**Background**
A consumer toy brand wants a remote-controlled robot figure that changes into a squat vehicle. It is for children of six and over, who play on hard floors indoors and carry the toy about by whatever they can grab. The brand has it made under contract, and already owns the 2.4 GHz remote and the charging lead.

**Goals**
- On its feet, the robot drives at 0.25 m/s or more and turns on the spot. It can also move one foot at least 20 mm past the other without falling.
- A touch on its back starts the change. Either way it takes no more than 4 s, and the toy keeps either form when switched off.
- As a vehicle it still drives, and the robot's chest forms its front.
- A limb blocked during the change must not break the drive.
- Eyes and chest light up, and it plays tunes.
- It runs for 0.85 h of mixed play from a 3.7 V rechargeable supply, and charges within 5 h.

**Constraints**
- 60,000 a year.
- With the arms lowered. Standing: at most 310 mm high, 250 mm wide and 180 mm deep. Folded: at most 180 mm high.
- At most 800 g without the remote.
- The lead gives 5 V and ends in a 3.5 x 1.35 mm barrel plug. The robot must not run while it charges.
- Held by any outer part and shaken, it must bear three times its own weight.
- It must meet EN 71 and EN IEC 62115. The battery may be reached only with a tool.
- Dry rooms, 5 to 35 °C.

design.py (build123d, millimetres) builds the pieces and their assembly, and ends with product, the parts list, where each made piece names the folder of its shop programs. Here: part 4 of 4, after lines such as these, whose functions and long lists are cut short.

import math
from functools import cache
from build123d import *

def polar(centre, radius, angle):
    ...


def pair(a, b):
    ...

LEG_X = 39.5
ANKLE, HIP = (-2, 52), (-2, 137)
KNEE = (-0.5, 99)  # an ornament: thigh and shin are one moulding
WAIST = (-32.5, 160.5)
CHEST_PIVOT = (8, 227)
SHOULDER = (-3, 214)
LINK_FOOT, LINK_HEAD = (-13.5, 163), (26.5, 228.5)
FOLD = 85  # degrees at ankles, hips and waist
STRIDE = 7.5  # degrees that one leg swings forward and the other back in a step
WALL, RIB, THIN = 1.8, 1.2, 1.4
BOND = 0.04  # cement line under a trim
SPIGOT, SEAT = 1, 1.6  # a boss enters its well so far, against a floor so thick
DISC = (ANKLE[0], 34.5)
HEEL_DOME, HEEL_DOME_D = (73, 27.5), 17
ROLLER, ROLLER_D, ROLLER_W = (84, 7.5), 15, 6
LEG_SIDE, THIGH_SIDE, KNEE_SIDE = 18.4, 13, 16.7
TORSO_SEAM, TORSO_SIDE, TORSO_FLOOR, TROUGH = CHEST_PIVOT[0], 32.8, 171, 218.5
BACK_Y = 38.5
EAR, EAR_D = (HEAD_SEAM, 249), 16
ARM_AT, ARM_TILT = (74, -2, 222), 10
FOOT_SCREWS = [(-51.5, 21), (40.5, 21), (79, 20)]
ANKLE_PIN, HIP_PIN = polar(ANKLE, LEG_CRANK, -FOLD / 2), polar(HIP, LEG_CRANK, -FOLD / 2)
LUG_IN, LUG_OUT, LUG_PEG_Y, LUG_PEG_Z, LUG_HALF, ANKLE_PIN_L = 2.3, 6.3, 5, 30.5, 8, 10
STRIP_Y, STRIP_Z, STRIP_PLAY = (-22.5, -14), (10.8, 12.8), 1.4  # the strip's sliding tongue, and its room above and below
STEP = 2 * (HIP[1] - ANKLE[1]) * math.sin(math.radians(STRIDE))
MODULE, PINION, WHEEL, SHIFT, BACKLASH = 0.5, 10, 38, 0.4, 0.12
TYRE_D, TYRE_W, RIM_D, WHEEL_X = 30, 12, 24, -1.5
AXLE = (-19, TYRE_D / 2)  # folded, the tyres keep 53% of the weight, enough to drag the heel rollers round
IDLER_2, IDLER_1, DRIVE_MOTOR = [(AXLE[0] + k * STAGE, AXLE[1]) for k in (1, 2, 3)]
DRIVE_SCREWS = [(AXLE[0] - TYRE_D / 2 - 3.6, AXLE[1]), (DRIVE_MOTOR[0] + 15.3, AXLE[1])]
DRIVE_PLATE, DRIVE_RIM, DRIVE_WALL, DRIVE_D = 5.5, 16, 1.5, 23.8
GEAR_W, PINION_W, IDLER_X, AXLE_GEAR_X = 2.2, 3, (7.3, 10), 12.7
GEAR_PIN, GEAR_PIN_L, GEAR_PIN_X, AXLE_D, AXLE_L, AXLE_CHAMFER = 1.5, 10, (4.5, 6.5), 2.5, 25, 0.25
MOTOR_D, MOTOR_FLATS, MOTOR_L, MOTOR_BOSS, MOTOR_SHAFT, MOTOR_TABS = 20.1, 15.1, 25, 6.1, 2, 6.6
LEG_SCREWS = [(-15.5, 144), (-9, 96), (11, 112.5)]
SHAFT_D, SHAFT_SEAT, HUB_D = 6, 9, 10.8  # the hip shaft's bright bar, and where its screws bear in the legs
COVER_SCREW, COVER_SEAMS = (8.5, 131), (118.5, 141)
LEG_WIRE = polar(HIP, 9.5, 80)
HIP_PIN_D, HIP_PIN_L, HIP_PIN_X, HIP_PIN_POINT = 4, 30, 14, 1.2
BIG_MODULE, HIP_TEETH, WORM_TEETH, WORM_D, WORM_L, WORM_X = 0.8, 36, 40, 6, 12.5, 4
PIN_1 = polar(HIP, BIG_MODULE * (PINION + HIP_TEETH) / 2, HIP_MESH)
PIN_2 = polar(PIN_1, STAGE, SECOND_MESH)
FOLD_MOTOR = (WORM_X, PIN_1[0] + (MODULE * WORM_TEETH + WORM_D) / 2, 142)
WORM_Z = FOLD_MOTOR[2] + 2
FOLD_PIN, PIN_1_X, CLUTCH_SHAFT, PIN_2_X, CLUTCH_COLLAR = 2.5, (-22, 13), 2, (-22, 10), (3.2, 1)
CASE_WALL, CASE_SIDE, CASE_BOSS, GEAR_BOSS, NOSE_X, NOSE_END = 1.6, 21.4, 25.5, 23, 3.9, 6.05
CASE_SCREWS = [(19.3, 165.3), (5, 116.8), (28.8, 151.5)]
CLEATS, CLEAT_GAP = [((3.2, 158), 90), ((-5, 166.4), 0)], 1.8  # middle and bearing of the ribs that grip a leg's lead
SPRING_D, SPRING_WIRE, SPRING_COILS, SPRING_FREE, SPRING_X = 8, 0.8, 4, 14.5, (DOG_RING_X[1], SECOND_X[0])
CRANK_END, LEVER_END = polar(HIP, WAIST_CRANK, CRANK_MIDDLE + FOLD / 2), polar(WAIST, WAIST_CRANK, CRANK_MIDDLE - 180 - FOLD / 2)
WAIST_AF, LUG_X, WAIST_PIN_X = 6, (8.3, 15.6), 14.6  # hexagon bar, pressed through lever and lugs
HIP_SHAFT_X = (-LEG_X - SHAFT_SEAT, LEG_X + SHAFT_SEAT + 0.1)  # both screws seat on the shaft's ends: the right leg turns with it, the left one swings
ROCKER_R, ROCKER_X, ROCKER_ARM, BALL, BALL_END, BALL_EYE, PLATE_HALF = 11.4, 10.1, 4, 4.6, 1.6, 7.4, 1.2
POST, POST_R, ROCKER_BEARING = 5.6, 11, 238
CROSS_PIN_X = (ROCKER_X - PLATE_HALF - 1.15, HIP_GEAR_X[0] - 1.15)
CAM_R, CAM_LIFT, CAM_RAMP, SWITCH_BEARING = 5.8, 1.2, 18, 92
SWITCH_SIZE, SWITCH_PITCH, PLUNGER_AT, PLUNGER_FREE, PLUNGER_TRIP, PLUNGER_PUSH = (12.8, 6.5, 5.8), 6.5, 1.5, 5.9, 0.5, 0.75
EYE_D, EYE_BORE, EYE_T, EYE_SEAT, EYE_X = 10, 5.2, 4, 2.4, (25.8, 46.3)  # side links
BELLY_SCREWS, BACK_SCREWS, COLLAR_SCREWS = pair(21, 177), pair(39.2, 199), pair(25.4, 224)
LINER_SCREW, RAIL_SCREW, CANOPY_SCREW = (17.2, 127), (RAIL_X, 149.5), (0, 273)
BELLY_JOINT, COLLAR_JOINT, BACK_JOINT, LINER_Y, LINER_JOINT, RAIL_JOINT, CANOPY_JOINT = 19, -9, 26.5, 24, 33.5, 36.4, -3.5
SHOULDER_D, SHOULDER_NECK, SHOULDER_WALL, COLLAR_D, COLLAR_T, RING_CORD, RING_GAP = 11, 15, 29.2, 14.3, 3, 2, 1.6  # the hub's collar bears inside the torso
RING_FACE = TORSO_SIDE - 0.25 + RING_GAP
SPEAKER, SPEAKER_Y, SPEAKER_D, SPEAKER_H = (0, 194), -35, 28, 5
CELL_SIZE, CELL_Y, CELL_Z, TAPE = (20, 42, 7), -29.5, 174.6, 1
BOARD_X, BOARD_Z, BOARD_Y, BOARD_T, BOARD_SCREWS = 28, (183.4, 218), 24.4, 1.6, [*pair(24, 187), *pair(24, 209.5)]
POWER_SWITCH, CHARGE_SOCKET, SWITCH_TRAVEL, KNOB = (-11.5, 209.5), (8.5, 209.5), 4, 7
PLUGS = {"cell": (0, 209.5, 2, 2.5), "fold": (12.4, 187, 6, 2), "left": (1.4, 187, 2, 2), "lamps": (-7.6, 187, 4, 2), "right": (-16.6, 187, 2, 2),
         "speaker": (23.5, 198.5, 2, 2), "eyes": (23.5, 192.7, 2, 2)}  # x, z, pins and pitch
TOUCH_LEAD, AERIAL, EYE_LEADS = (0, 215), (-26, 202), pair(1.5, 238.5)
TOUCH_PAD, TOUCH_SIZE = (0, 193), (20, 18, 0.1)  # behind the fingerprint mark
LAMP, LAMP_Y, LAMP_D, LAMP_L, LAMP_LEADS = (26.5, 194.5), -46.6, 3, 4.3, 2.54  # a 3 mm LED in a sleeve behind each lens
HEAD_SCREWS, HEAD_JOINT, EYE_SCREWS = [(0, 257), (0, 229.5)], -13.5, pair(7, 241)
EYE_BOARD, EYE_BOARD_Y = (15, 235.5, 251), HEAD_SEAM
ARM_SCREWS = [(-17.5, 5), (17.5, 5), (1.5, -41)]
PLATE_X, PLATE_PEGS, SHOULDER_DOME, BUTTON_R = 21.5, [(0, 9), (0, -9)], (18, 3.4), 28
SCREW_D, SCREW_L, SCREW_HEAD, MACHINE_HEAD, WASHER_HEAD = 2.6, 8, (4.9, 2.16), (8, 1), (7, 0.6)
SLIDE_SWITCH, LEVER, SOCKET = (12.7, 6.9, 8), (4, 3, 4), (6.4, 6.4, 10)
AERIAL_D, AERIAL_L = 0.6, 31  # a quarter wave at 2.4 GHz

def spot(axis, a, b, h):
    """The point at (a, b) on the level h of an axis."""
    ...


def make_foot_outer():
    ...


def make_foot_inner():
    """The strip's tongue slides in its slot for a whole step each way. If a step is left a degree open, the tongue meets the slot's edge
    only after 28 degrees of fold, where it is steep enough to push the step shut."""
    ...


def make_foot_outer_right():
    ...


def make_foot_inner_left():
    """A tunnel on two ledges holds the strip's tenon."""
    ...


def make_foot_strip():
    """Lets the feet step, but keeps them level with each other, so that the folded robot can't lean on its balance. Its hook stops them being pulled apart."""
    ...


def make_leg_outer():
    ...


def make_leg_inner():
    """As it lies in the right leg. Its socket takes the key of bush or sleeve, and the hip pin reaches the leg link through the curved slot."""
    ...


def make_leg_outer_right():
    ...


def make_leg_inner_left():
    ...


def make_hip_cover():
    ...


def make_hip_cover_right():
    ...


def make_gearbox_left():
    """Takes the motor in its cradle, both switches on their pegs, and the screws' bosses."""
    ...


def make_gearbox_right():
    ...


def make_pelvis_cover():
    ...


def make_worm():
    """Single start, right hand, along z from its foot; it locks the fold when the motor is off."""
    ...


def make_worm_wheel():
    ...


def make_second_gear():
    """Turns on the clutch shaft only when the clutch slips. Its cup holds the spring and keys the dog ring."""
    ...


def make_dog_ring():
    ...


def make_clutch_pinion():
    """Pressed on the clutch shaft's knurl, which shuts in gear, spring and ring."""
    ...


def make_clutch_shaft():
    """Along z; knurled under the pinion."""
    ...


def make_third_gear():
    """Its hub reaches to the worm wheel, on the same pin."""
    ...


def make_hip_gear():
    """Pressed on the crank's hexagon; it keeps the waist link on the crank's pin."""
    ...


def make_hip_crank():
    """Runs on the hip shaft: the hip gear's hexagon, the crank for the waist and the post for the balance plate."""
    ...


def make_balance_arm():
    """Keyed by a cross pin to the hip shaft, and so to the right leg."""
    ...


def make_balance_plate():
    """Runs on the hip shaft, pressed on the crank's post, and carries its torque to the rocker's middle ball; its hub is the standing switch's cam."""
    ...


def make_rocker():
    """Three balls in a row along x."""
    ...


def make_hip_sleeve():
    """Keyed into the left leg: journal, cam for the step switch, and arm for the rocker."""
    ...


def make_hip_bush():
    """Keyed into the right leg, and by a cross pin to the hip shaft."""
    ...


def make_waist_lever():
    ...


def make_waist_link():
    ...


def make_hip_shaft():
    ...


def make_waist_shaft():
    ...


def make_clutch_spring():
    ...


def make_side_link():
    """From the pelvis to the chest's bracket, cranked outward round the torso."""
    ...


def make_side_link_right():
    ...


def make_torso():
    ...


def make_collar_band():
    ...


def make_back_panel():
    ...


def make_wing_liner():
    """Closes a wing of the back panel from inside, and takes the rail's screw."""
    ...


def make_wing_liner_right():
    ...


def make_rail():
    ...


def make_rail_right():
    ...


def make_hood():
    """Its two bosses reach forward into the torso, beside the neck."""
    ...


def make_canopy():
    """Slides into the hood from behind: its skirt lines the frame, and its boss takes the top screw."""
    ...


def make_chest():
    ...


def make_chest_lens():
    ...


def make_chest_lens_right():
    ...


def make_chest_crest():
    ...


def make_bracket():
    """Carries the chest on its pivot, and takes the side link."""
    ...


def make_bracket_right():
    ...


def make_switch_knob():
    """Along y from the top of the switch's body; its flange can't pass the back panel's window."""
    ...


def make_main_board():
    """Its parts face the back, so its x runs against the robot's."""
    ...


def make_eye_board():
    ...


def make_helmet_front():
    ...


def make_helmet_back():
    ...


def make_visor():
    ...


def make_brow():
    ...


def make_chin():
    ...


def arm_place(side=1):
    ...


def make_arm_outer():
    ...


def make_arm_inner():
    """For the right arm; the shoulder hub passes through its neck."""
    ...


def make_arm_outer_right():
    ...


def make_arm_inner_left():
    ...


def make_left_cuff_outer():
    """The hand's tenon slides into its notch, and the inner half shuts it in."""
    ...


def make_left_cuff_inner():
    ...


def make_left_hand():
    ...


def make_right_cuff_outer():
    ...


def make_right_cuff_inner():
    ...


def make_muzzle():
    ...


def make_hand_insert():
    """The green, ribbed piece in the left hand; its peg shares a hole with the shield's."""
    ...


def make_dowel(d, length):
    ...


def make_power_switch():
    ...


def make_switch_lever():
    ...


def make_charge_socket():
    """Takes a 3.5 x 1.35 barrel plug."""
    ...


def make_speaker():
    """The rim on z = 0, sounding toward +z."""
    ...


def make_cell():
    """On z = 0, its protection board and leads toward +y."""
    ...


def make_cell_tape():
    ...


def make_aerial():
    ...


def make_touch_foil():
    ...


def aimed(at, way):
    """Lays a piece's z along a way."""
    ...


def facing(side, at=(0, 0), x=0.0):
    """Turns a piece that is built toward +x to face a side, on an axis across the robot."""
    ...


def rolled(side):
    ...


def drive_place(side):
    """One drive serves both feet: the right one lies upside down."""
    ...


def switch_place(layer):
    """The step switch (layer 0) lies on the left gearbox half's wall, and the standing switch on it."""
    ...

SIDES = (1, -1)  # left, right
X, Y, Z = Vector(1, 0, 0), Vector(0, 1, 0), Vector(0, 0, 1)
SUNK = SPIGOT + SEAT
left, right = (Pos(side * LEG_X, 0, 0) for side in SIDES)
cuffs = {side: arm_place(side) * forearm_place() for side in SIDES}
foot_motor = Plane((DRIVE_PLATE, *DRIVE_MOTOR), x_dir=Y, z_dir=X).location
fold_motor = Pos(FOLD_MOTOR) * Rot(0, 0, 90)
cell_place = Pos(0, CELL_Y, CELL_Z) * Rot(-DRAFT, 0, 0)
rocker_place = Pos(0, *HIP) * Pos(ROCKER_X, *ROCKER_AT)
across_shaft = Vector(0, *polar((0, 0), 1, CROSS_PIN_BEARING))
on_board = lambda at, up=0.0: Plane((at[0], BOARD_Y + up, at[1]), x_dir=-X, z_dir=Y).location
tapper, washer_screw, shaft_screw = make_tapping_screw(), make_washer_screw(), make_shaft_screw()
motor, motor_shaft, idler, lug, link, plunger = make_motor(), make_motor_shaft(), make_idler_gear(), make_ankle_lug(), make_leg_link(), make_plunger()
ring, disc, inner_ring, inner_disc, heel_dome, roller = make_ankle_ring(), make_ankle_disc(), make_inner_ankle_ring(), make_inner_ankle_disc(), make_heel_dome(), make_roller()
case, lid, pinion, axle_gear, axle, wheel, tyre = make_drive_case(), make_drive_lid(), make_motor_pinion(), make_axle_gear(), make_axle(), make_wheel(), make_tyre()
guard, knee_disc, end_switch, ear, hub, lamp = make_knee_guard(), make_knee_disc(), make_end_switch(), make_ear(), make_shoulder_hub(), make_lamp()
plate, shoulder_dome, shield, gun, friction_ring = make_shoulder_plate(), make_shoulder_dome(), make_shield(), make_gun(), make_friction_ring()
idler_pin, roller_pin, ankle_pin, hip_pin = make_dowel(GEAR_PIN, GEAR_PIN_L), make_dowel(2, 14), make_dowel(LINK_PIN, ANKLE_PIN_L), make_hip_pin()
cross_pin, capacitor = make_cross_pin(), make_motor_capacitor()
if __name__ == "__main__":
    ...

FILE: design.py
    assembly = Compound(children=[
        left * make_foot_outer(),  # Left foot outer-1
        left * make_foot_inner_left(),  # Left foot inner-1
        right * make_foot_outer_right(),  # Right foot outer-1
        right * make_foot_inner(),  # Right foot inner-1
        Pos(0, 0, 0) * make_foot_strip(),  # Foot strip-1
        *[facing(s, DISC, s * LEG_X) * ring for s in SIDES],  # Ankle ring
        *[facing(s, DISC, s * LEG_X) * disc for s in SIDES],  # Ankle disc
        *[facing(-s, DISC, s * LEG_X) * inner_ring for s in SIDES],  # Inner ankle ring
        *[facing(-s, DISC, s * LEG_X) * inner_disc for s in SIDES],  # Inner ankle disc
        *[Pos(s * LEG_X, HEEL_DOME[0], HEEL_DOME[1] + BOND) * heel_dome for s in SIDES],  # Heel dome
        *[Pos(s * LEG_X, *ROLLER) * roller for s in SIDES],  # Roller
        *[aimed((s * LEG_X - 7, *ROLLER), X) * roller_pin for s in SIDES],  # Roller pin
        *[facing(s * way, ANKLE_PIN, s * LEG_X) * lug for s in SIDES for way in SIDES],  # Ankle lug
        *[aimed((s * LEG_X - ANKLE_PIN_L / 2, *ANKLE_PIN), X) * ankle_pin for s in SIDES],  # Ankle pin
        *[aimed((s * (LEG_X - SUNK), *at), -s * X) * tapper for s in SIDES for at in [*FOOT_SCREWS, ANKLE]],  # Foot screw
        *[drive_place(s) * case for s in SIDES],  # Drive case
        *[drive_place(s) * lid for s in SIDES],  # Drive lid
        *[drive_place(s) * foot_motor * motor for s in SIDES],  # Foot motor
        *[drive_place(s) * foot_motor * motor_shaft for s in SIDES],  # Foot motor shaft
        *[drive_place(s) * foot_motor * facing(s) * capacitor for s in SIDES],  # Motor capacitor
        *[drive_place(s) * Pos(IDLER_X[0], *DRIVE_MOTOR) * pinion for s in SIDES],  # Motor pinion
        *[drive_place(s) * Pos(x, *at) * idler for s in SIDES for x, at in zip(IDLER_X, (IDLER_1, IDLER_2))],  # Idler gear
        *[drive_place(s) * aimed((x, *at), X) * idler_pin for s in SIDES for x, at in zip(GEAR_PIN_X, (IDLER_1, IDLER_2))],  # Idler pin
        *[drive_place(s) * Pos(AXLE_GEAR_X, *AXLE) * axle_gear for s in SIDES],  # Axle gear
        *[drive_place(s) * aimed((DRIVE_RIM + DRIVE_WALL - AXLE_L, *AXLE), X) * axle for s in SIDES],  # Axle
        *[drive_place(s) * Pos(WHEEL_X, *AXLE) * wheel for s in SIDES],  # Wheel
        *[drive_place(s) * Pos(WHEEL_X, *AXLE) * tyre for s in SIDES],  # Tyre
        *[drive_place(s) * aimed((DRIVE_RIM - RIB, *at), -X) * tapper for s in SIDES for at in DRIVE_SCREWS],  # Drive screw
        left * make_leg_outer(),  # Left leg outer-1
        left * make_leg_inner_left(),  # Left leg inner-1
        right * make_leg_outer_right(),  # Right leg outer-1
        right * make_leg_inner(),  # Right leg inner-1
        left * make_hip_cover(),  # Left hip cover-1
        right * make_hip_cover_right(),  # Right hip cover-1
        *[place * guard for place in (left, right)],  # Knee guard
        *[facing(s, KNEE, s * LEG_X) * knee_disc for s in SIDES],  # Knee disc
        *[place * link for place in (left, right)],  # Leg link
        *[aimed((s * (LEG_X - SUNK), *at), -s * X) * tapper for s in SIDES for at in LEG_SCREWS],  # Leg screw
        *[aimed((s * (LEG_X + THIGH_SIDE + SEAT), *COVER_SCREW), s * X) * tapper for s in SIDES],  # Cover screw
        Pos(0, *HIP) * make_hip_shaft(),  # Hip shaft-1
        aimed((HIP_SHAFT_X[1], *HIP), X) * shaft_screw,  # Hip screw-1
        aimed((-LEG_X - SHAFT_SEAT, *HIP), -X) * shaft_screw,  # Hip screw-2
        *[Plane((x, *HIP), x_dir=-X, z_dir=across_shaft).location * cross_pin for x in CROSS_PIN_X],  # Cross pin
        Pos(0, *HIP) * make_balance_arm(),  # Balance arm-1
        Pos(0, *HIP) * make_balance_plate(),  # Balance plate-1
        rocker_place * make_rocker(),  # Rocker-1
        Pos(0, *HIP) * make_hip_crank(),  # Hip crank-1
        Pos(0, *HIP) * make_hip_gear(),  # Hip gear-1
        Pos(0, *HIP) * make_hip_sleeve(),  # Hip sleeve-1
        Pos(0, *HIP) * make_hip_bush(),  # Hip bush-1
        Pos(0, 0, 0) * make_gearbox_left(),  # Left gearbox half-1
        Pos(0, 0, 0) * make_gearbox_right(),  # Right gearbox half-1
        *[aimed((-SUNK, *at), -X) * tapper for at in CASE_SCREWS],  # Gearbox screw
        fold_motor * motor,  # Fold motor-1
        fold_motor * motor_shaft,  # Fold motor shaft-1
        fold_motor * capacitor,  # Motor capacitor-3
        Pos(*FOLD_MOTOR[:2], WORM_Z) * make_worm(),  # Worm-1
        Pos(0, *PIN_1) * make_worm_wheel(),  # Worm wheel-1
        Pos(0, *PIN_2) * make_second_gear(),  # Second gear-1
        aimed((SPRING_X[0], *PIN_2), X) * make_clutch_spring(),  # Clutch spring-1
        Pos(0, *PIN_2) * make_dog_ring(),  # Dog ring-1
        Pos(0, *PIN_2) * make_clutch_pinion(),  # Clutch pinion-1
        Pos(0, *PIN_1) * make_third_gear(),  # Third gear-1
        aimed((PIN_1_X[0], *PIN_1), X) * make_dowel(FOLD_PIN, PIN_1_X[1] - PIN_1_X[0]),  # First gear pin-1
        aimed((PIN_2_X[0], *PIN_2), X) * make_clutch_shaft(),  # Clutch shaft-1
        *[switch_place(layer) * end_switch for layer in (0, 1)],  # End switch
        *[switch_place(layer) * Pos(0, -push, 0) * plunger for layer, push in enumerate((PLUNGER_TRIP, PLUNGER_PUSH))],  # End switch plunger
        *[aimed((s * HIP_PIN_X, *HIP_PIN), s * X) * hip_pin for s in SIDES],  # Hip pin
        Pos(0, 0, 0) * make_pelvis_cover(),  # Pelvis cover-1
        Pos(0, 0, 0) * make_waist_link(),  # Waist link-1
        Pos(0, *WAIST) * make_waist_lever(),  # Waist lever-1
        Pos(0, *WAIST) * make_waist_shaft(),  # Waist shaft-1
        *[aimed((s * WAIST_PIN_X, *WAIST), s * X) * shaft_screw for s in SIDES],  # Waist screw
        Pos(0, 0, 0) * make_torso(),  # Torso-1

        Pos(0, 0, 0) * make_collar_band(),  # Collar band-1
        Pos(0, 0, 0) * make_back_panel(),  # Back panel-1
        Pos(0, 0, 0) * make_wing_liner(),  # Left wing liner-1
        Pos(0, 0, 0) * make_wing_liner_right(),  # Right wing liner-1
        Pos(0, 0, 0) * make_rail(),  # Left rail-1
        Pos(0, 0, 0) * make_rail_right(),  # Right rail-1
        Pos(0, 0, 0) * make_hood(),  # Hood-1
        Pos(0, 0, 0) * make_canopy(),  # Canopy-1
        *[aimed(spot("y", *at, BELLY_JOINT - SUNK), -Y) * tapper for at in BELLY_SCREWS],  # Belly screw
        *[aimed(spot("y", *at, BACK_JOINT + SEAT), Y) * tapper for at in BACK_SCREWS],  # Back screw
        *[aimed(spot("y", *at, COLLAR_JOINT - SUNK), -Y) * tapper for at in COLLAR_SCREWS],  # Collar screw
        *[aimed(spot("y", *at, LINER_JOINT + SEAT), Y) * tapper for at in pair(*LINER_SCREW)],  # Liner screw
        *[aimed(spot("y", *at, RAIL_JOINT + SUNK), Y) * tapper for at in pair(*RAIL_SCREW)],  # Rail screw
        aimed(spot("y", *CANOPY_SCREW, CANOPY_JOINT - THIN), -Y) * tapper,  # Canopy screw-1
        on_board((0, 0)) * make_main_board(),  # Main board-1
        *[aimed(spot("y", *at, BOARD_Y), -Y) * tapper for at in BOARD_SCREWS],  # Board screw
        on_board(POWER_SWITCH, BOARD_T) * make_power_switch(),  # Power switch-1
        on_board(POWER_SWITCH, BOARD_T) * make_switch_lever(),  # Power switch lever-1
        Pos(POWER_SWITCH[0] + SWITCH_TRAVEL / 2, BOARD_Y + BOARD_T + SLIDE_SWITCH[2], POWER_SWITCH[1]) * make_switch_knob(),  # Switch knob-1
        on_board(CHARGE_SOCKET, BOARD_T) * make_charge_socket(),  # Charge socket-1
        on_board(AERIAL, BOARD_T + 0.5 - AERIAL_L) * make_aerial(),  # Aerial-1
        Pos(spot("y", *TOUCH_PAD, BACK_Y - WALL - 0.02)) * Rot(90, 0, 0) * make_touch_foil(),  # Touch foil-1
        Pos(spot("y", *SPEAKER, SPEAKER_Y)) * Rot(90, 0, 0) * Rot(0, 0, 180) * make_speaker(),  # Speaker-1
        cell_place * make_cell_tape(),  # Cell tape-1
        cell_place * make_cell(),  # Cell-1
        Pos(0, 0, 0) * make_helmet_front(),  # Helmet front-1
        Pos(0, 0, 0) * make_helmet_back(),  # Helmet back-1
        Pos(0, 0, 0) * make_visor(),  # Visor-1
        Pos(0, 0, 0) * make_brow(),  # Brow-1
        Pos(0, 0, 0) * make_chin(),  # Chin-1
        *[facing(s, EAR) * ear for s in SIDES],  # Ear
        Pos(0, EYE_BOARD_Y, 0) * Rot(90, 0, 0) * make_eye_board(),  # Eye board-1
        *[aimed(spot("y", *at, EYE_BOARD_Y - BOARD_T), -Y) * tapper for at in EYE_SCREWS],  # Eye board screw
        *[aimed(spot("y", *at, HEAD_JOINT + SUNK), Y) * tapper for at in HEAD_SCREWS],  # Helmet screw
        Pos(0, 0, 0) * make_chest(),  # Chest-1
        Pos(0, 0, 0) * make_chest_lens(),  # Left chest lens-1
        Pos(0, 0, 0) * make_chest_lens_right(),  # Right chest lens-1
        *[Pos(spot("y", *at, LAMP_Y + 1)) * Rot(90, 0, 0) * lamp for at in pair(*LAMP)],  # Chest lamp
        Pos(0, 0, 0) * make_chest_crest(),  # Chest crest-1
        Pos(0, 0, 0) * make_bracket(),  # Left bracket-1
        Pos(0, 0, 0) * make_bracket_right(),  # Right bracket-1
        Pos(0, 0, 0) * make_side_link(),  # Left side link-1
        Pos(0, 0, 0) * make_side_link_right(),  # Right side link-1
        *[aimed((s * (x + EYE_SEAT + 0.2), *at), s * X) * washer_screw for x, at in zip(EYE_X, (LINK_FOOT, LINK_HEAD)) for s in SIDES],  # Link screw
        arm_place(1) * make_arm_outer(),  # Left arm outer-1
        arm_place(1) * make_arm_inner_left(),  # Left arm inner-1
        arm_place(-1) * make_arm_outer_right(),  # Right arm outer-1
        arm_place(-1) * make_arm_inner(),  # Right arm inner-1
        *[arm_place(s) * aimed((-s * SUNK, *at), -s * X) * tapper for s in SIDES for at in ARM_SCREWS],  # Arm screw
        *[facing(s, SHOULDER) * hub for s in SIDES],  # Shoulder hub
        *[aimed((s * (RING_FACE - RING_GAP / 2), *SHOULDER), X) * friction_ring for s in SIDES],  # Friction ring
        *[arm_place(s) * facing(s) * plate for s in SIDES],  # Shoulder plate
        *[arm_place(s) * aimed((s * (PLATE_X + BOND), 0, 0), s * X) * shoulder_dome for s in SIDES],  # Shoulder dome
        cuffs[1] * make_left_cuff_outer(),  # Left cuff outer-1
        cuffs[1] * make_left_cuff_inner(),  # Left cuff inner-1
        cuffs[-1] * make_right_cuff_outer(),  # Right cuff outer-1
        cuffs[-1] * make_right_cuff_inner(),  # Right cuff inner-1
        cuffs[1] * make_left_hand(),  # Left hand-1
        cuffs[1] * make_hand_insert(),  # Hand insert-1
        cuffs[-1] * rolled(-1) * make_muzzle(),  # Muzzle-1
        *[cuffs[s] * rolled(s) * shield for s in SIDES],  # Shield
        *[cuffs[s] * rolled(s) * gun for s in SIDES],  # Gun
    ])

    def made(finish, *names, material="ABS"):
        return {name: {"folder": name.lower().replace(" ", "_"), "material": material, "finish": finish} for name in names}

    def bought(what, *names, **more):
        return {name: {"bought": what, **more} for name in names}

    def handed(*names):
        return [f"{hand} {name}" for name in names for hand in ("Left", "Right")]

    def copy(k, *names):
        return [f"{name}-{k}" for name in names]

    def two(*names):
        return copy(1, *names) + copy(2, *names)

    def run(name, count, k=1):
        """The k-th set of count copies."""
        return [f"{name}-{count * (k - 1) + n + 1}" for n in range(count)]

    def hinge(name, on, moves, at, x=0.0, **more):
        return {"name": name, "type": "hinge", "on": on, "moves": moves, "at": [x, *at], "axis": [1, 0, 0], **more}

    def put(copies, way=None, travel=40, **more):
        return {"put": [copies] if isinstance(copies, str) else copies, **({"from": list(way), "travel": travel} if way else {}), **more}

    def group(name, *steps):
        return {"group": name, "steps": list(steps)}

    def lead(route, colour, shift=(0, 0, 0), d=0.8):
        """One wire along (body, point) places; shift lays it beside its fellows."""
        points = [Vector(p) + Vector(shift) * (0 < k < len(route) - 1) for k, (_, p) in enumerate(route)]
        ways = [((points[min(k + 1, len(points) - 1)] - p).normalized() if k < len(points) - 1 else Vector()) + ((p - points[k - 1]).normalized() if k else Vector()) for k, p in enumerate(points)]
        return {"d": d, "finish": f"{colour} plastic", "through": [[body, list(p), list(way.normalized())] for (body, _), p, way in zip(route, points, ways)]}

    WHITE, BLUE, BLACK, SILVER = "#f2f3f5 plastic", "#1f35b0 plastic", "#18181a plastic", "#c4c6c9 paint"
    MOTOR = "small brushed DC motor 130, 3.7 V, 13000 rpm, with knurled 2 mm shaft"
    END_SWITCH, SWITCH = "miniature limit switch 12.8 x 6.5 x 5.8, 1 A 30 V", "slide switch SPDT, 3 A 30 V, 12.7 x 6.9, 4 mm travel, lever 4"
    HANDS = [(1, 1, "Left", "left"), (2, -1, "Right", "right")]
    RATIO, ROCK = -WHEEL / PINION, math.degrees(math.asin(ROCKER_R / ROCKER_ARM * math.sin(math.radians(STRIDE)))) / STRIDE
    toward_hip = Vector(0, *polar((0, 0), -1, SWITCH_BEARING))

    bodies = {
        "left foot": ["Foot strip-1"], "right foot": [],
        "left leg": ["Hip sleeve-1"], "right leg": copy(1, "Hip shaft", "Hip bush", "Balance arm") + two("Cross pin", "Hip screw"),
        "hip crank": copy(1, "Hip crank", "Balance plate", "Hip gear"),
        "rocker": ["Rocker-1"],
        "pelvis": copy(1, *handed("gearbox half"), "Fold motor", "First gear pin", "Pelvis cover") + two("End switch", "Hip pin", "Link screw") + run("Gearbox screw", 3) + ["Motor capacitor-3"],
        "fold rotor": copy(1, "Fold motor shaft", "Worm"), "worm wheel": ["Worm wheel-1"], "third gear": ["Third gear-1"], "waist link": ["Waist link-1"],
        "second gear": copy(1, "Second gear", "Clutch shaft", "Clutch spring", "Dog ring", "Clutch pinion"),  # the gear turns on its shaft when the clutch slips
        "torso": copy(1, *handed("wing liner", "rail"), "Waist lever", "Waist shaft", "Torso", "Collar band", "Back panel", "Hood", "Canopy", "Canopy screw", "Main board", "Power switch",
                      "Charge socket", "Aerial", "Touch foil", "Speaker", "Cell tape", "Cell", "Helmet front", "Helmet back", "Visor", "Brow", "Chin", "Eye board")
        + two("Waist screw", "Belly screw", "Back screw", "Collar screw", "Liner screw", "Rail screw", "Ear", "Eye board screw", "Helmet screw") + run("Board screw", 4),
        "switch knob": copy(1, "Power switch lever", "Switch knob"),
        "chest": copy(1, *handed("chest lens", "bracket"), "Chest", "Chest crest") + two("Chest lamp") + run("Link screw", 2, 2)}
    joints = [
        hinge("left ankle", "left foot", "left leg", ANKLE, LEG_X, range=[-FOLD, STRIDE]),
        hinge("stride", "left leg", "hip crank", HIP, range=[-STRIDE, STRIDE], holds_by="load"),  # the two wheels move and hold it through the floor
        {"name": "rocker", "type": "hinge", "on": "hip crank", "moves": "rocker", "at": list(rocker_place.position), "axis": [0, *polar((0, 0), 1, ROCKER_BEARING)]},
        hinge("right stride", "hip crank", "right leg", HIP, range=[-STRIDE, STRIDE]),
        hinge("right ankle", "right leg", "right foot", ANKLE, -LEG_X, range=[-STRIDE, FOLD]),
        hinge("hips", "hip crank", "pelvis", HIP, range=[0, FOLD]),
        hinge("waist", "pelvis", "torso", WAIST, range=[0, FOLD]),
        hinge("chest", "torso", "chest", CHEST_PIVOT, range=[-90, 0]),
        hinge("waist link", "hip crank", "waist link", CRANK_END),
        hinge("third gear", "pelvis", "third gear", PIN_1), hinge("second gear", "pelvis", "second gear", PIN_2), hinge("worm wheel", "pelvis", "worm wheel", PIN_1),
        {"name": "fold rotor", "type": "hinge", "on": "pelvis", "moves": "fold rotor", "at": list(FOLD_MOTOR), "axis": [0, 0, 1]},
        {"name": "power", "type": "slide", "on": "torso", "moves": "switch knob", "at": list(spot("y", *POWER_SWITCH, BOARD_Y + 9)), "axis": [-1, 0, 0], "range": [0, SWITCH_TRAVEL]}]
    couples = [
        {"follows": "rocker", "drive": "stride", "ratio": ROCK, "between": ["Rocker-1", "Hip sleeve-1"]},  # balls in pockets, not teeth
        {"follows": "right stride", "drive": "rocker", "ratio": 1 / ROCK, "between": ["Balance arm-1", "Rocker-1"]},
        {"follows": "third gear", "drive": "hips", "ratio": HIP_TEETH / PINION, "between": ["Third gear-1", "Hip gear-1"]},
        {"follows": "second gear", "drive": "third gear", "ratio": RATIO, "between": ["Clutch pinion-1", "Third gear-1"]},
        {"follows": "worm wheel", "drive": "second gear", "ratio": RATIO, "between": ["Worm wheel-1", "Second gear-1"]},
        {"follows": "fold rotor", "drive": "worm wheel", "ratio": -WORM_TEETH, "between": ["Worm-1", "Worm wheel-1"]}]
    loops = [{"between": ["waist link", "torso"], "at": [0, *LEVER_END], "axis": [1, 0, 0]}]
    drives = [{"joint": "hips", "by": copy(1, "Fold motor", "Fold motor shaft"), "rated": 0.5, "peak": 0.9, "speed": 30}]  # the peak is the clutch's
    # Motor shafts, axles, clutch shaft and hip pins hold by knurls, which aren't drawn; the other steel pins are shut in at both ends
    joins = [[*copy(1, a, b), how] for a, b, how in (
        ("Worm", "Fold motor shaft", "press"), ("First gear pin", "Left gearbox half", "press"), ("Clutch pinion", "Clutch shaft", "press"),
        ("Hip gear", "Hip crank", "press"), ("Balance plate", "Hip crank", "press"), ("Waist shaft", "Waist lever", "press"), ("Waist shaft", "Torso", "press"), ("End switch", "Left gearbox half", "glue"),
        ("Collar band", "Torso", "glue"), ("Speaker", "Torso", "glue"), ("Cell tape", "Torso", "glue"), ("Cell", "Cell tape", "glue"), ("Touch foil", "Back panel", "glue"),
        ("Power switch", "Main board", "solder"), ("Charge socket", "Main board", "solder"), ("Aerial", "Main board", "solder"), ("Switch knob", "Power switch lever", "press"),
        ("Visor", "Helmet front", "glue"), ("Brow", "Helmet front", "glue"), ("Chin", "Helmet front", "glue"), ("Chest crest", "Chest", "glue"),
        ("Hand insert", "Left hand", "glue"), ("Muzzle", "Right cuff inner", "glue"),
        ("Foot strip", "Left foot inner", "glue"))]
    joins += [["End switch-2", "End switch-1", "glue"], ["Motor capacitor-3", "Fold motor-1", "solder"], *([name, "Hip shaft-1", "press"] for name in two("Cross pin"))]
    stops = [{"joint": "stride", "at": way * STRIDE, "between": [arm, "Hip crank-1"]} for way, arm in ((-1, "Hip sleeve-1"), (1, "Balance arm-1"))]
    followers, limbs = [], []

    for layer, (name, cam, push) in enumerate((("step plunger", "Hip sleeve-1", PLUNGER_TRIP), ("stand plunger", "Balance plate-1", PLUNGER_PUSH))):
        bodies[name] = copy(layer + 1, "End switch plunger")
        joints += [{"name": name, "type": "slide", "on": "pelvis", "moves": name, "at": list((switch_place(layer) * Pos(-PLUNGER_AT, PLUNGER_FREE, SWITCH_SIZE[2] / 2)).position),
                    "axis": list(-toward_hip), "range": [-push, PLUNGER_PUSH - push + 0.1]}]
        followers += [{"joint": name, "between": [*bodies[name], cam], "toward": -1}]

    for k, s, Hand, hand in HANDS:
        x, out = s * LEG_X, s * X
        foot_outer, foot_inner, leg_outer, leg_inner, arm_outer, arm_inner, cuff_outer, cuff_inner, half = (
            f"{Hand} {name}-1" for name in ("foot outer", "foot inner", "leg outer", "leg inner", "arm outer", "arm inner", "cuff outer", "cuff inner", "gearbox half"))
        idlers, lugs = run("Idler gear", 2, k), run("Ankle lug", 2, k)
        bodies[f"{hand} foot"] += [foot_outer, foot_inner, *lugs, *run("Foot screw", 4, k), *run("Drive screw", 2, k), *run("Idler pin", 2, k), *copy(
            k, "Ankle ring", "Ankle disc", "Inner ankle ring", "Inner ankle disc", "Heel dome", "Roller pin", "Ankle pin", "Drive case", "Drive lid", "Foot motor", "Motor capacitor")]
        bodies[f"{hand} leg"] += [leg_outer, leg_inner, f"{Hand} hip cover-1", *run("Leg screw", 3, k), *copy(k, "Knee guard", "Knee disc", "Cover screw")]
        bodies |= {
            f"{hand} wheel": copy(k, "Axle", "Axle gear", "Wheel", "Tyre"), f"{hand} rotor": copy(k, "Foot motor shaft", "Motor pinion"),
            f"{hand} first idler": idlers[:1], f"{hand} second idler": idlers[1:], f"{hand} roller": copy(k, "Roller"), f"{hand} leg link": copy(k, "Leg link"),
            f"{hand} side link": [f"{Hand} side link-1"],
            f"{hand} arm": [arm_outer, arm_inner, cuff_outer, cuff_inner, *(copy(1, "Left hand", "Hand insert") if s > 0 else ["Muzzle-1"]), *run("Arm screw", 3, k),
                            *copy(k, "Shoulder hub", "Friction ring", "Shoulder plate", "Shoulder dome", "Shield", "Gun")]}
        joints += [hinge(f"{hand} {name}", f"{hand} foot", f"{hand} {name}", at, x) for name, at in (
            ("wheel", AXLE), ("second idler", IDLER_2), ("first idler", IDLER_1), ("rotor", DRIVE_MOTOR), ("roller", ROLLER), ("leg link", ANKLE_PIN))]
        joints += [
            hinge(f"{hand} side link", "pelvis", f"{hand} side link", LINK_FOOT, s * EYE_X[0]),
            hinge(f"{hand} shoulder", "torso", f"{hand} arm", SHOULDER, s * TORSO_SIDE, holds_by=[f"Friction ring-{k}", "Torso-1"])]  # turns all round, so no stop can be forced
        couples += [{"follows": f"{hand} {a}", "drive": f"{hand} {b}", "ratio": RATIO, "between": between} for a, b, between in (
            ("second idler", "wheel", [idlers[1], f"Axle gear-{k}"]), ("first idler", "second idler", idlers), ("rotor", "first idler", [f"Motor pinion-{k}", idlers[0]]))]
        loops += [{"between": [f"{hand} leg link", "pelvis"], "at": [x, *HIP_PIN], "axis": [1, 0, 0]},
                  {"between": [f"{hand} side link", "chest"], "at": [s * EYE_X[1], *LINK_HEAD], "axis": [1, 0, 0]}]
        drives += [{"joint": f"{hand} wheel", "by": copy(k, "Foot motor", "Foot motor shaft"), "rated": 0.03, "peak": 0.05, "speed": 1150}]  # the peak is at the driver's current limit
        joins += [[*copy(k, a, b), "press"] for a, b in (("Motor pinion", "Foot motor shaft"), ("Axle gear", "Axle"), ("Wheel", "Axle"), ("Tyre", "Wheel"))]  # the tyre is stretched on
        joins += [[f"{name}-{k}", other, "press"] for name, other in (("Roller pin", foot_outer), ("Ankle pin", lugs[0]), ("Ankle pin", lugs[1]), ("Hip pin", half))]
        joins += [[name, f"Drive case-{k}", "press"] for name in run("Idler pin", 2, k)] + [[*copy(k, "Motor capacitor", "Foot motor"), "solder"]]
        joins += [[f"{name}-{k}", other, "glue"] for name, other in (
            ("Ankle ring", foot_outer), ("Ankle disc", foot_outer), ("Inner ankle ring", foot_inner), ("Inner ankle disc", foot_inner), ("Heel dome", foot_outer), ("Knee guard", leg_outer),
            ("Knee disc", leg_outer), ("Ear", "Helmet back-1"), ("Shoulder plate", arm_outer), ("Shoulder dome", f"Shoulder plate-{k}"), ("Shield", "Left hand-1" if s > 0 else cuff_outer), ("Gun", f"Shield-{k}"))]
        joins += [[cuff_outer, cuff_inner, "glue"], [f"{Hand} chest lens-1", "Chest-1", "glue"], [f"Chest lamp-{k}", f"{Hand} chest lens-1", "glue"], [f"{Hand} bracket-1", "Chest-1", "glue"]]

        arm_out, arm_way = (Rot(0, -s * ARM_TILT, 0) * Pos(out)).position, (cuffs[s] * Pos(-Y)).position - cuffs[s].position
        limbs += [
            group(f"{hand} motor", put(copy(k, "Foot motor", "Foot motor shaft")), put(f"Motor pinion-{k}", out), put(f"Motor capacitor-{k}", -out)),
            group(f"{hand} axle", put(f"Axle-{k}"), put(f"Axle gear-{k}", out)),
            group(f"{hand} wheel", put(f"Wheel-{k}"), put(f"Tyre-{k}", -out)),
            group(f"{hand} drive", put(f"Drive case-{k}"), put(f"@{hand} motor", -out), put(run("Idler pin", 2, k), out), put(idlers[0], out), put(idlers[1], out),
                  put(f"@{hand} axle", out), put(f"Drive lid-{k}", out), put(f"@{hand} wheel", -out)),  # the axle's end, flush with the lid, stands on the press's anvil
            group(f"{hand} link", put(lugs[0]), put(f"Ankle pin-{k}", -out), put(f"Leg link-{k}", -out), put(lugs[1], -out)),
            group(f"{hand} shin", put(leg_outer), put(f"@{hand} link", -out), put(leg_inner, -out), put(run("Leg screw", 3, k), -out), put(f"Knee guard-{k}", -Y), put(f"Knee disc-{k}", out)),
            group(f"{hand} leg", put(foot_outer), put(f"@{hand} drive", -out, 60), put(run("Drive screw", 2, k), -out), put(f"Roller pin-{k}", -out),
                  put(f"Roller-{k}", -out), put(f"@{hand} shin", -out, 60), put(foot_inner, -out, 60), put(f"Inner ankle ring-{k}", -out), put(f"Inner ankle disc-{k}", -out),
                  put(run("Foot screw", 4, k), -out), put(f"Ankle ring-{k}", out), put(f"Ankle disc-{k}", out), put(f"Heel dome-{k}", Z)),
            group(f"{hand} bracket", put(f"{Hand} bracket-1"), put(f"{Hand} side link-1", out), put(f"Link screw-{k + 2}", out)),
            group(f"{hand} arm", put(arm_inner), put(f"Shoulder hub-{k}", path=[list(arm_out * 2.8), list(out * 45)]), put(arm_outer, arm_out), put(run("Arm screw", 3, k), -arm_out),
                  put(f"Shoulder plate-{k}", arm_out), put(f"Shoulder dome-{k}", arm_out), put(cuff_outer, arm_out), *[put("Left hand-1", -arm_out)] * (s > 0), put(cuff_inner, -arm_out),
                  put("Hand insert-1", -arm_out) if s > 0 else put("Muzzle-1", arm_way), put(f"Shield-{k}", arm_out), put(f"Gun-{k}", arm_out),
                  put(f"Friction ring-{k}", -out))]

    order = [
        *limbs,
        group("fold motor", put(copy(1, "Fold motor", "Fold motor shaft")), put("Worm-1", Z), put("Motor capacitor-3", -Z)),
        group("gearbox lid", put("Right gearbox half-1"), put("Hip pin-2", -X)),
        group("clutch", put("Clutch shaft-1"), put("Second gear-1", -X), put("Clutch spring-1", -X), put("Dog ring-1", -X), put("Clutch pinion-1", -X)),
        group("crank", put("Hip crank-1"), put("Waist link-1", -X), put("Hip gear-1", -X)),
        group("hip shaft", put("Hip shaft-1"), put("Cross pin-1", across_shaft, 12), put("Balance arm-1", -X, 70), put("@crank", -X, 80), put("Cross pin-2", across_shaft, 12)),
        group("pelvis", put("Left gearbox half-1"), put("Hip pin-1", X), put("Hip sleeve-1", -X), put(copy(1, "End switch", "End switch plunger"), -X), put("Rocker-1", -X),
              put("Balance plate-1", -X), put(copy(2, "End switch", "End switch plunger"), -X), put("@fold motor", -X),
              put("First gear pin-1", -X), put("Worm wheel-1", -X), put("@clutch", -X), put("Waist lever-1", -X), put("@hip shaft", -X, 100), put("Third gear-1", -X), put("Hip bush-1", -X, 60),
              put("@gearbox lid", -X, 60), put(run("Gearbox screw", 3), -X), put("Pelvis cover-1", -Y, 50)),
        group("face", put("Helmet front-1"), put("Visor-1", -Y), put("Brow-1", -Y), put("Chin-1", -Y)),
        group("head", put("Helmet back-1"), put("Eye board-1", -Y), put(two("Eye board screw"), -Y), put("@face", -Y), put(two("Helmet screw"), Y), put("Ear-1", X), put("Ear-2", -X)),
        group("hood", put("Hood-1"), put("Canopy-1", Y, 50), put("Canopy screw-1", -Y)),
        group("board", put("Main board-1"), put(copy(1, "Power switch", "Power switch lever"), Y), put("Charge socket-1", Y), put("Aerial-1", -Y), put("Switch knob-1", Y)),
        group("back", put("Back panel-1"), put("Touch foil-1", -Y, 50), put("@board", -Y, 50), put(run("Board screw", 4), -Y), put(copy(1, *handed("wing liner")), -Y), put(two("Liner screw"), Y),
              put(copy(1, *handed("rail")), Y), put(two("Rail screw"), Y)),
        group("chest", put("Chest-1"), put(copy(1, *handed("chest lens")), Y, 60), put(two("Chest lamp"), Y, 60), put("Chest crest-1", -Y)),
        put("@pelvis"), put("@right leg", -X, 80), put("Hip screw-2", -X), put("Foot strip-1", path=[[0, 0, 0.1 - STRIP_PLAY], [30, 0, 0]]), put("@left leg", X, 80), put("Hip screw-1", X),
        put("Left hip cover-1", X), put("Right hip cover-1", -X), put("Cover screw-1", X), put("Cover screw-2", -X),
        group("torso", put("Torso-1"), put("Speaker-1", Y, 60), put("Cell tape-1", Y, 60), put("Cell-1", Y, 60), put("@head", Y, 60)),
        put("@torso", Z, 60), put("Waist shaft-1", X, 50), put("Waist screw-1", X), put("Waist screw-2", -X), put("@left arm", Y, 120), put("@right arm", Y, 120),
        *[put(f"@{hand} bracket", path=[[3 * s, 0, 0], [0, 70, 0]]) for _, s, _, hand in HANDS], *[put(f"Link screw-{k}", s * X, 12) for k, s, _, _ in HANDS],
        put("@hood", Y, 60), put(two("Collar screw"), -Y), put("Collar band-1", -Y), put("@back", Y, 60), put(two("Belly screw"), -Y), put(two("Back screw"), Y), put("@chest", -Y, 70)]

    # Supply: the cell (5 A) gives 3.7 V, 0.5 A on average and 2.9 A at most, through a 3 A plug, a 2 A resettable fuse and the 3 A slide switch, which stops everything.
    # The socket brings 5 V at 0.15 A to the charger, which reaches the cell only while the switch is off, as drawn. A regulator makes 3.0 V at 0.1 A for controller, radio, tune memory and touch sensor.
    # The motors would stall at 1.9 A, but the controller reads a shunt in each one's transistor bridge (4 A), holds each foot to 0.67 A and the fold to 1.33 A,
    # and stops one that stays at its limit, or a fold that slips its clutch and misses its switch for 6 s. Feet and fold work in turn. Each motor has 100 nF across its tabs.
    # Each foot motor has a pair with a 2 A plug of its own. Its bare ends are threaded through leg and ankle and soldered while these lie open; once the leg is on,
    # it is pressed into the cleats outside the gearbox. The fold motor's pair and those of the step and standing switches (a controller input each) share a plug,
    # and are threaded and soldered in the open left gearbox half. All three leads are laid in the torso's slots, so no plug passes a hole.
    # The speaker has an amplifier, the foil the touch sensor's input; one transistor switches the eye board and the chest lamps. A lamp's pair is laid in its
    # bracket's slit as that goes on, and the lamp is set in its lens with the chest. There are no brakes, encoders or fans.
    # Loops in shin and torso give the 45 mm that ankle, hip and waist draw out in the fold, and let the back panel lie 40 mm off while the plugs go in.
    def plug(name, n):
        x, z, pins, pitch = PLUGS[name]
        x += (n - (pins - 1) / 2) * pitch
        return [("torso", (x, BOARD_Y - 7, z)), ("torso", (x, BOARD_Y, z))]

    def on(body, s, *points):
        return [(body, (s * x, y, z)) for x, y, z in points]

    cables = []
    trunk = (on("pelvis", 1, (14.2, -11, 165.8), (14.2, -15.5, 168.6))
             + on("torso", 1, (14.1, -22.6, 171), (14.3, -24, 179), (16, -26, 194), (17, -22, 208), (17, -13, 209), (17, -11, 194), (16, -4, 187), (14, 5, 188)))
    for n, (way, colour) in enumerate(((-1, "red"), (1, "black"))):
        beside = Vector(0.3, 0.35, 0.3) * way
        for _, s, _, hand in HANDS:
            tab, cleat = DRIVE_MOTOR[0] + way * MOTOR_TABS, CASE_SIDE + 0.9
            leg = (on(f"{hand} foot", s, (LEG_X - 21.5, tab, AXLE[1] + 1), (LEG_X - 20.8, tab, 22), (LEG_X - 13, 5, 25.5), (LEG_X - 2, -0.3, 26), (LEG_X, -0.1, 35))
                   + on(f"{hand} leg", s, (LEG_X, -2.3, 43), (LEG_X, -9.5, 51), (LEG_X + 3, -14, 60), (LEG_X - 5, -14, 65), (LEG_X - 11, -9, 70), (LEG_X - 9.5, -2, 76), (LEG_X - 6.5, -1, 85),
                        (LEG_X - 6.5, 0, 102), (LEG_X - 6.5, -7.5, 120), (LEG_X - 5.5, -10.3, 136), (LEG_X - 6, -8, 143.2),
                        (LEG_X - 8, -2, LEG_WIRE[1]), (LEG_X - 12, *LEG_WIRE), (LEG_X - 14.9, 0.8, 148))
                   + on("pelvis", s, (24.5, 9.5, 146), (24.5, 9, 151), (22.9, 3.8, 153.2), (cleat, *CLEATS[0][0]), (cleat, 2.5, 163), (cleat, -1, 166.2), (cleat, *CLEATS[1][0]),
                        (cleat + 0.1, -10, 167.4), (21.4, -14.8, 168.6), (15.2, -17, 169))
                   + on("torso", s, (14.2, -19.7, 171.6), (14.3, -20, 179), (20, -21, 192), (22.5, -18, 206), (22.5, -10, 206), (22, -7, 193), (18, 0, 191)))
            cables += [lead(leg + on("torso", 1, (PLUGS[hand][0] + 4 * (s > 0), 8, 190)) + plug(hand, n), colour, beside, 0.9)]
            lamp_lead = (on("chest", s, (LAMP[0] + way * LAMP_LEADS / 2, LAMP_Y + 4.7, LAMP[1]), (31, -39, 197), (37, -36, 204), (38.5, -27, 215), (35.5, -14.5, 220), (35.2, -9.4, 223.2), (35.2, -6.5, 225.8),
                            (35.5, 3, 226.5), (33.8, 7.4, 226.9), (30, *CHEST_PIVOT))
                         + on("torso", s, (28.6, 7.4, 225.8), (28.8, 6.4, 221), (27, 6.5, 215), (20, 2, 213), (11, -12, 212), (8, -20, 204), (6, -14, 194), (4, 0, 191)))
            cables += [lead(lamp_lead + plug("lamps", 3 - n if s > 0 else n), colour, Vector(0, 0.25, 0.25) * way, 0.6)]
        tab = FOLD_MOTOR[1] + way * MOTOR_TABS
        fold = on("pelvis", 1, (FOLD_MOTOR[0], tab, 114.8), *[(9, tab - 2.5, 115.9), (9.6, 17, 115.9)] * (way > 0), (9.9, 12, 116.5), (10.2, 11.9, 123.5), (14.5, 13, 130), (15, 13.3, 148), (15, 11.5, 159), (14.4, 3, 164.6))
        cables += [lead(fold + trunk + plug("fold", 2 + n), colour, Vector(0, 0.32, 0.32) * way, 0.9)]
        for layer, pins in enumerate(((0, 1), (5, 4))):
            terminal = (switch_place(layer) * Pos(5.08 * way, -4.8, SWITCH_SIZE[2] / 2)).position
            rise = [(terminal.X, 3.2, 158.5), (14.2, -1.5, 163.5)] if way > 0 else [(terminal.X, -8, 158.5)]
            cables += [lead(on("pelvis", 1, tuple(terminal), *rise) + trunk + plug("fold", pins[n]), "yellow", Vector(0.85 - 1.7 * layer, 0.25 * way, 0.25 * way), 0.6)]
        cables += [
            lead(on("torso", way, (5, CELL_Y + CELL_SIZE[1], 177.2), (6.3, 16.5, 177.4), (9, 17, 181), (8.6, 10, 187), (3, -10, 188), (2, -19, 196), (2, -15, 207), (1.5, 4, 209)) + plug("cell", n), colour, d=1.2),
            lead(on("torso", 1, (way * 1.4, SPEAKER_Y + 3.7, SPEAKER[1] + 8.9), (-5, -26, 203), (-12, -24, 194), (-12, -15, 189), (-10, -8, 198), (-4, -4, 204), (8, -2, 202), (20, 6, 200))
                 + plug("speaker", n), colour, beside * 1.5, 0.7),
            lead(on("torso", way, (EYE_LEADS[0][0], EYE_BOARD_Y, EYE_LEADS[0][1]), (3, 0, 236.5), (6.3, -1, 230), (3.2, -2, 223.5), (2.5, -2, 215))
                 + on("torso", 1, *((x, y + way * 0.4, z + way * 0.4) for x, y, z in ((-5, -5, 210), (-15, -5, 207), (-16, 2, 199), (-4, 5, 196), (18, 7, 194)))) + plug("eyes", n), colour, d=0.7)]
    cables.append(lead([("torso", tuple(spot("y", *at, y))) for at, y in ((TOUCH_LEAD, BOARD_Y + BOARD_T), ((0, 211), 31.5), ((0, 204), 33.5), ((0, 200), BACK_Y - WALL - 0.1))], "white", d=0.6))

    product = {
        "name": "K4 remote-controlled transforming robot toy",
        "yearly": 60000,
        "pieces": {
            **made(WHITE, *handed("foot outer", "foot inner", "leg outer", "leg inner", "hip cover", "wing liner", "bracket", "arm outer", "arm inner"),
                      "Pelvis cover", "Torso", "Back panel", "Hood", "Chest", "Helmet front", "Helmet back", "Wheel"),
            **made(WHITE, "Shoulder hub", material="acetal (POM)"),
            **made(BLUE, *handed("rail"), "Ankle disc", "Inner ankle disc", "Heel dome", "Knee disc", "Collar band", "Brow", "Chin", "Shoulder dome"),
            **made(SILVER, *handed("cuff outer", "cuff inner"), "Ankle ring", "Inner ankle ring", "Knee guard", "Chest crest", "Shoulder plate", "Left hand", "Muzzle", "Shield", "Gun"),
            **made(BLACK, "Ear", "Switch knob"),
            **made(BLACK, *handed("gearbox half"), "Leg link", "Waist link", material="PA6-GF30"),
            # The green and smoke PC is translucent, and the eyes shine through the visor
            **made("#2f9e6e plastic", "Canopy", material="PC"),
            **made("#17402c plastic", *handed("chest lens"), "Foot strip", "Hand insert", material="PC"),
            **made("#101c18 plastic", "Visor", material="PC"),
            **made(BLACK, *handed("side link"), "Drive case", "Drive lid", "Ankle lug", "Roller", material="acetal (POM)"),
            **made("white plastic", "Motor pinion", "Idler gear", "Axle gear", "Worm", "Hip bush", "Dog ring", material="acetal (POM)"),
            **made("white plastic", "Worm wheel", material="PA6"),

            **made("white plastic", "Second gear", "Clutch pinion", "Third gear", "Hip gear", "Hip crank", "Hip sleeve", "Balance arm", "Balance plate", "Rocker", "Waist lever", material="PA6-GF30"),
            **made("black rubber", "Tyre", material="TPE"),
            **made("zinc steel", "Axle", "Clutch shaft", material="cold-heading steel C10C"),
            **made("zinc steel", "Hip pin", material="bolt steel 23MnB4"),
            **made("zinc steel", "Hip shaft", material="steel C45"),
            **made("zinc steel", "Waist shaft", material="free-cutting steel 11SMnPb30"),
            **made("steel", "Clutch spring", material="spring steel"),
            **made("green", "Main board", "Eye board", material="FR4"),
            **bought("TAPPING 2.6x8", *(f"{name} screw" for name in ("Foot", "Drive", "Leg", "Cover", "Gearbox", "Canopy", "Belly", "Back", "Collar", "Liner", "Rail", "Board", "Eye board", "Helmet", "Arm"))),
            **bought("wafer-head screw M3 x 8, head 8 x 1, with nylon locking patch", "Hip screw", "Waist screw", material="steel", finish="zinc steel", grams=0.7,
                     threads=[{"male": True, "d": 3, "pitch": 0.5, "from": [0, 0, 0], "to": [0, 0, -SCREW_L]}]),
            **bought("washer-head tapping screw 2.6 x 8", "Link screw", material="steel", finish="zinc steel", grams=0.65,
                     threads=[{"male": True, "d": SCREW_D, "pitch": -1.17, "from": [0, 0, 0], "to": [0, 0, -SCREW_L]}]),
            **bought("ISO2338 1.5x10", "Idler pin"), **bought("ISO2338 2x14", "Roller pin"),
            **bought("slotted spring pin ISO 8752 2 x 10, heavy duty, 2.82 kN", "Cross pin", material="spring steel", finish="oiled spring steel", grams=0.146, flexible=True),
            **bought("ISO2338 3x10", "Ankle pin"), **bought("ORING 11x2", "Friction ring"), **bought("LED 3", "Chest lamp", finish="clear"),
            **bought("hardened and ground steel gear pin 2.5 x 35", "First gear pin", material="steel", finish="steel", grams=1.35),
            **bought(MOTOR, "Foot motor", "Fold motor", material="steel", finish="zinc steel", grams=16.6),
            **bought(MOTOR, "Foot motor shaft", "Fold motor shaft", material="steel", finish="steel", grams=0.27),
            **bought("ceramic disc capacitor 100 nF 50 V, 4 x 2.3, for spark suppression", "Motor capacitor", material="ceramic with tinned copper leads", finish="#c98a3c plastic", grams=0.12),
            **bought(END_SWITCH, "End switch", material="pbt", finish="black plastic", grams=0.52), **bought(END_SWITCH, "End switch plunger", material="pbt", finish="red plastic", grams=0.01),
            **bought(SWITCH, "Power switch", material="zinc steel", finish="zinc steel", grams=1.54), **bought(SWITCH, "Power switch lever", material="pom", finish="black plastic", grams=0.3),
            **bought("DC barrel socket 3.5 x 1.35, upright, for boards, 12 V 1 A", "Charge socket", material="pbt", finish="black plastic", grams=0.7),
            **bought("film-cone toy speaker 28 x 5, 8 ohm, 0.5 W", "Speaker", material="zinc steel", finish="zinc steel", grams=5.5),
            **bought("rechargeable lithium pouch cell 702040, 3.7 V, 0.5 Ah, 10 C, with a protection board that reads its own thermistor", "Cell", material="cell in aluminium foil", finish="aluminium", grams=11),
            **bought("double-sided foam tape 15 x 30 x 1", "Cell tape", material="foam", finish="white", grams=0.1),
            **bought("tinned copper wire 0.6 x 31, aerial", "Aerial", material="copper", finish="copper", grams=0.08),
            **bought("self-adhesive copper foil 20 x 18, touch electrode", "Touch foil", material="copper", finish="copper", grams=0.2)},
        "bodies": bodies, "joins": joins, "joints": joints, "stops": stops, "loops": loops, "couples": couples, "followers": followers, "drives": drives,
        "rolls": {"along": [0, -1, 0], "wheels": [[f"{hand} {joint}", f"{name}-{k}"] for joint, name in (("wheel", "Tyre"), ("roller", "Roller")) for k, _, _, hand in HANDS]},
        "cables": cables,
        "order": order,
        "show": [{"move": {"power": SWITCH_TRAVEL}, "seconds": 0.2},
                 {"light": True, "move": {"stride": STRIDE, "hips": 0, "roll": STEP, "left shoulder": 30, "right shoulder": -50}, "seconds": 0.4},
                 {"move": {"stride": -STRIDE, "hips": 0, "roll": STEP, "left shoulder": -50, "right shoulder": 30}, "seconds": 0.5},
                 {"move": {"stride": 0, "hips": 0, "roll": 2 * STEP, "left shoulder": 0, "right shoulder": 0}, "seconds": 0.4},
                 {"move": {"stride": 0, "hips": FOLD}, "seconds": 2.9},
                 {"move": {"roll": 200}, "seconds": 0.6},
                 {"move": {"stride": 0, "hips": 0, "roll": 0}, "seconds": 2.9}],
        "spec": {"grams": 700, "size": [None, None, 280], "volts": 3.7, "run_hours": 0.85},
    }
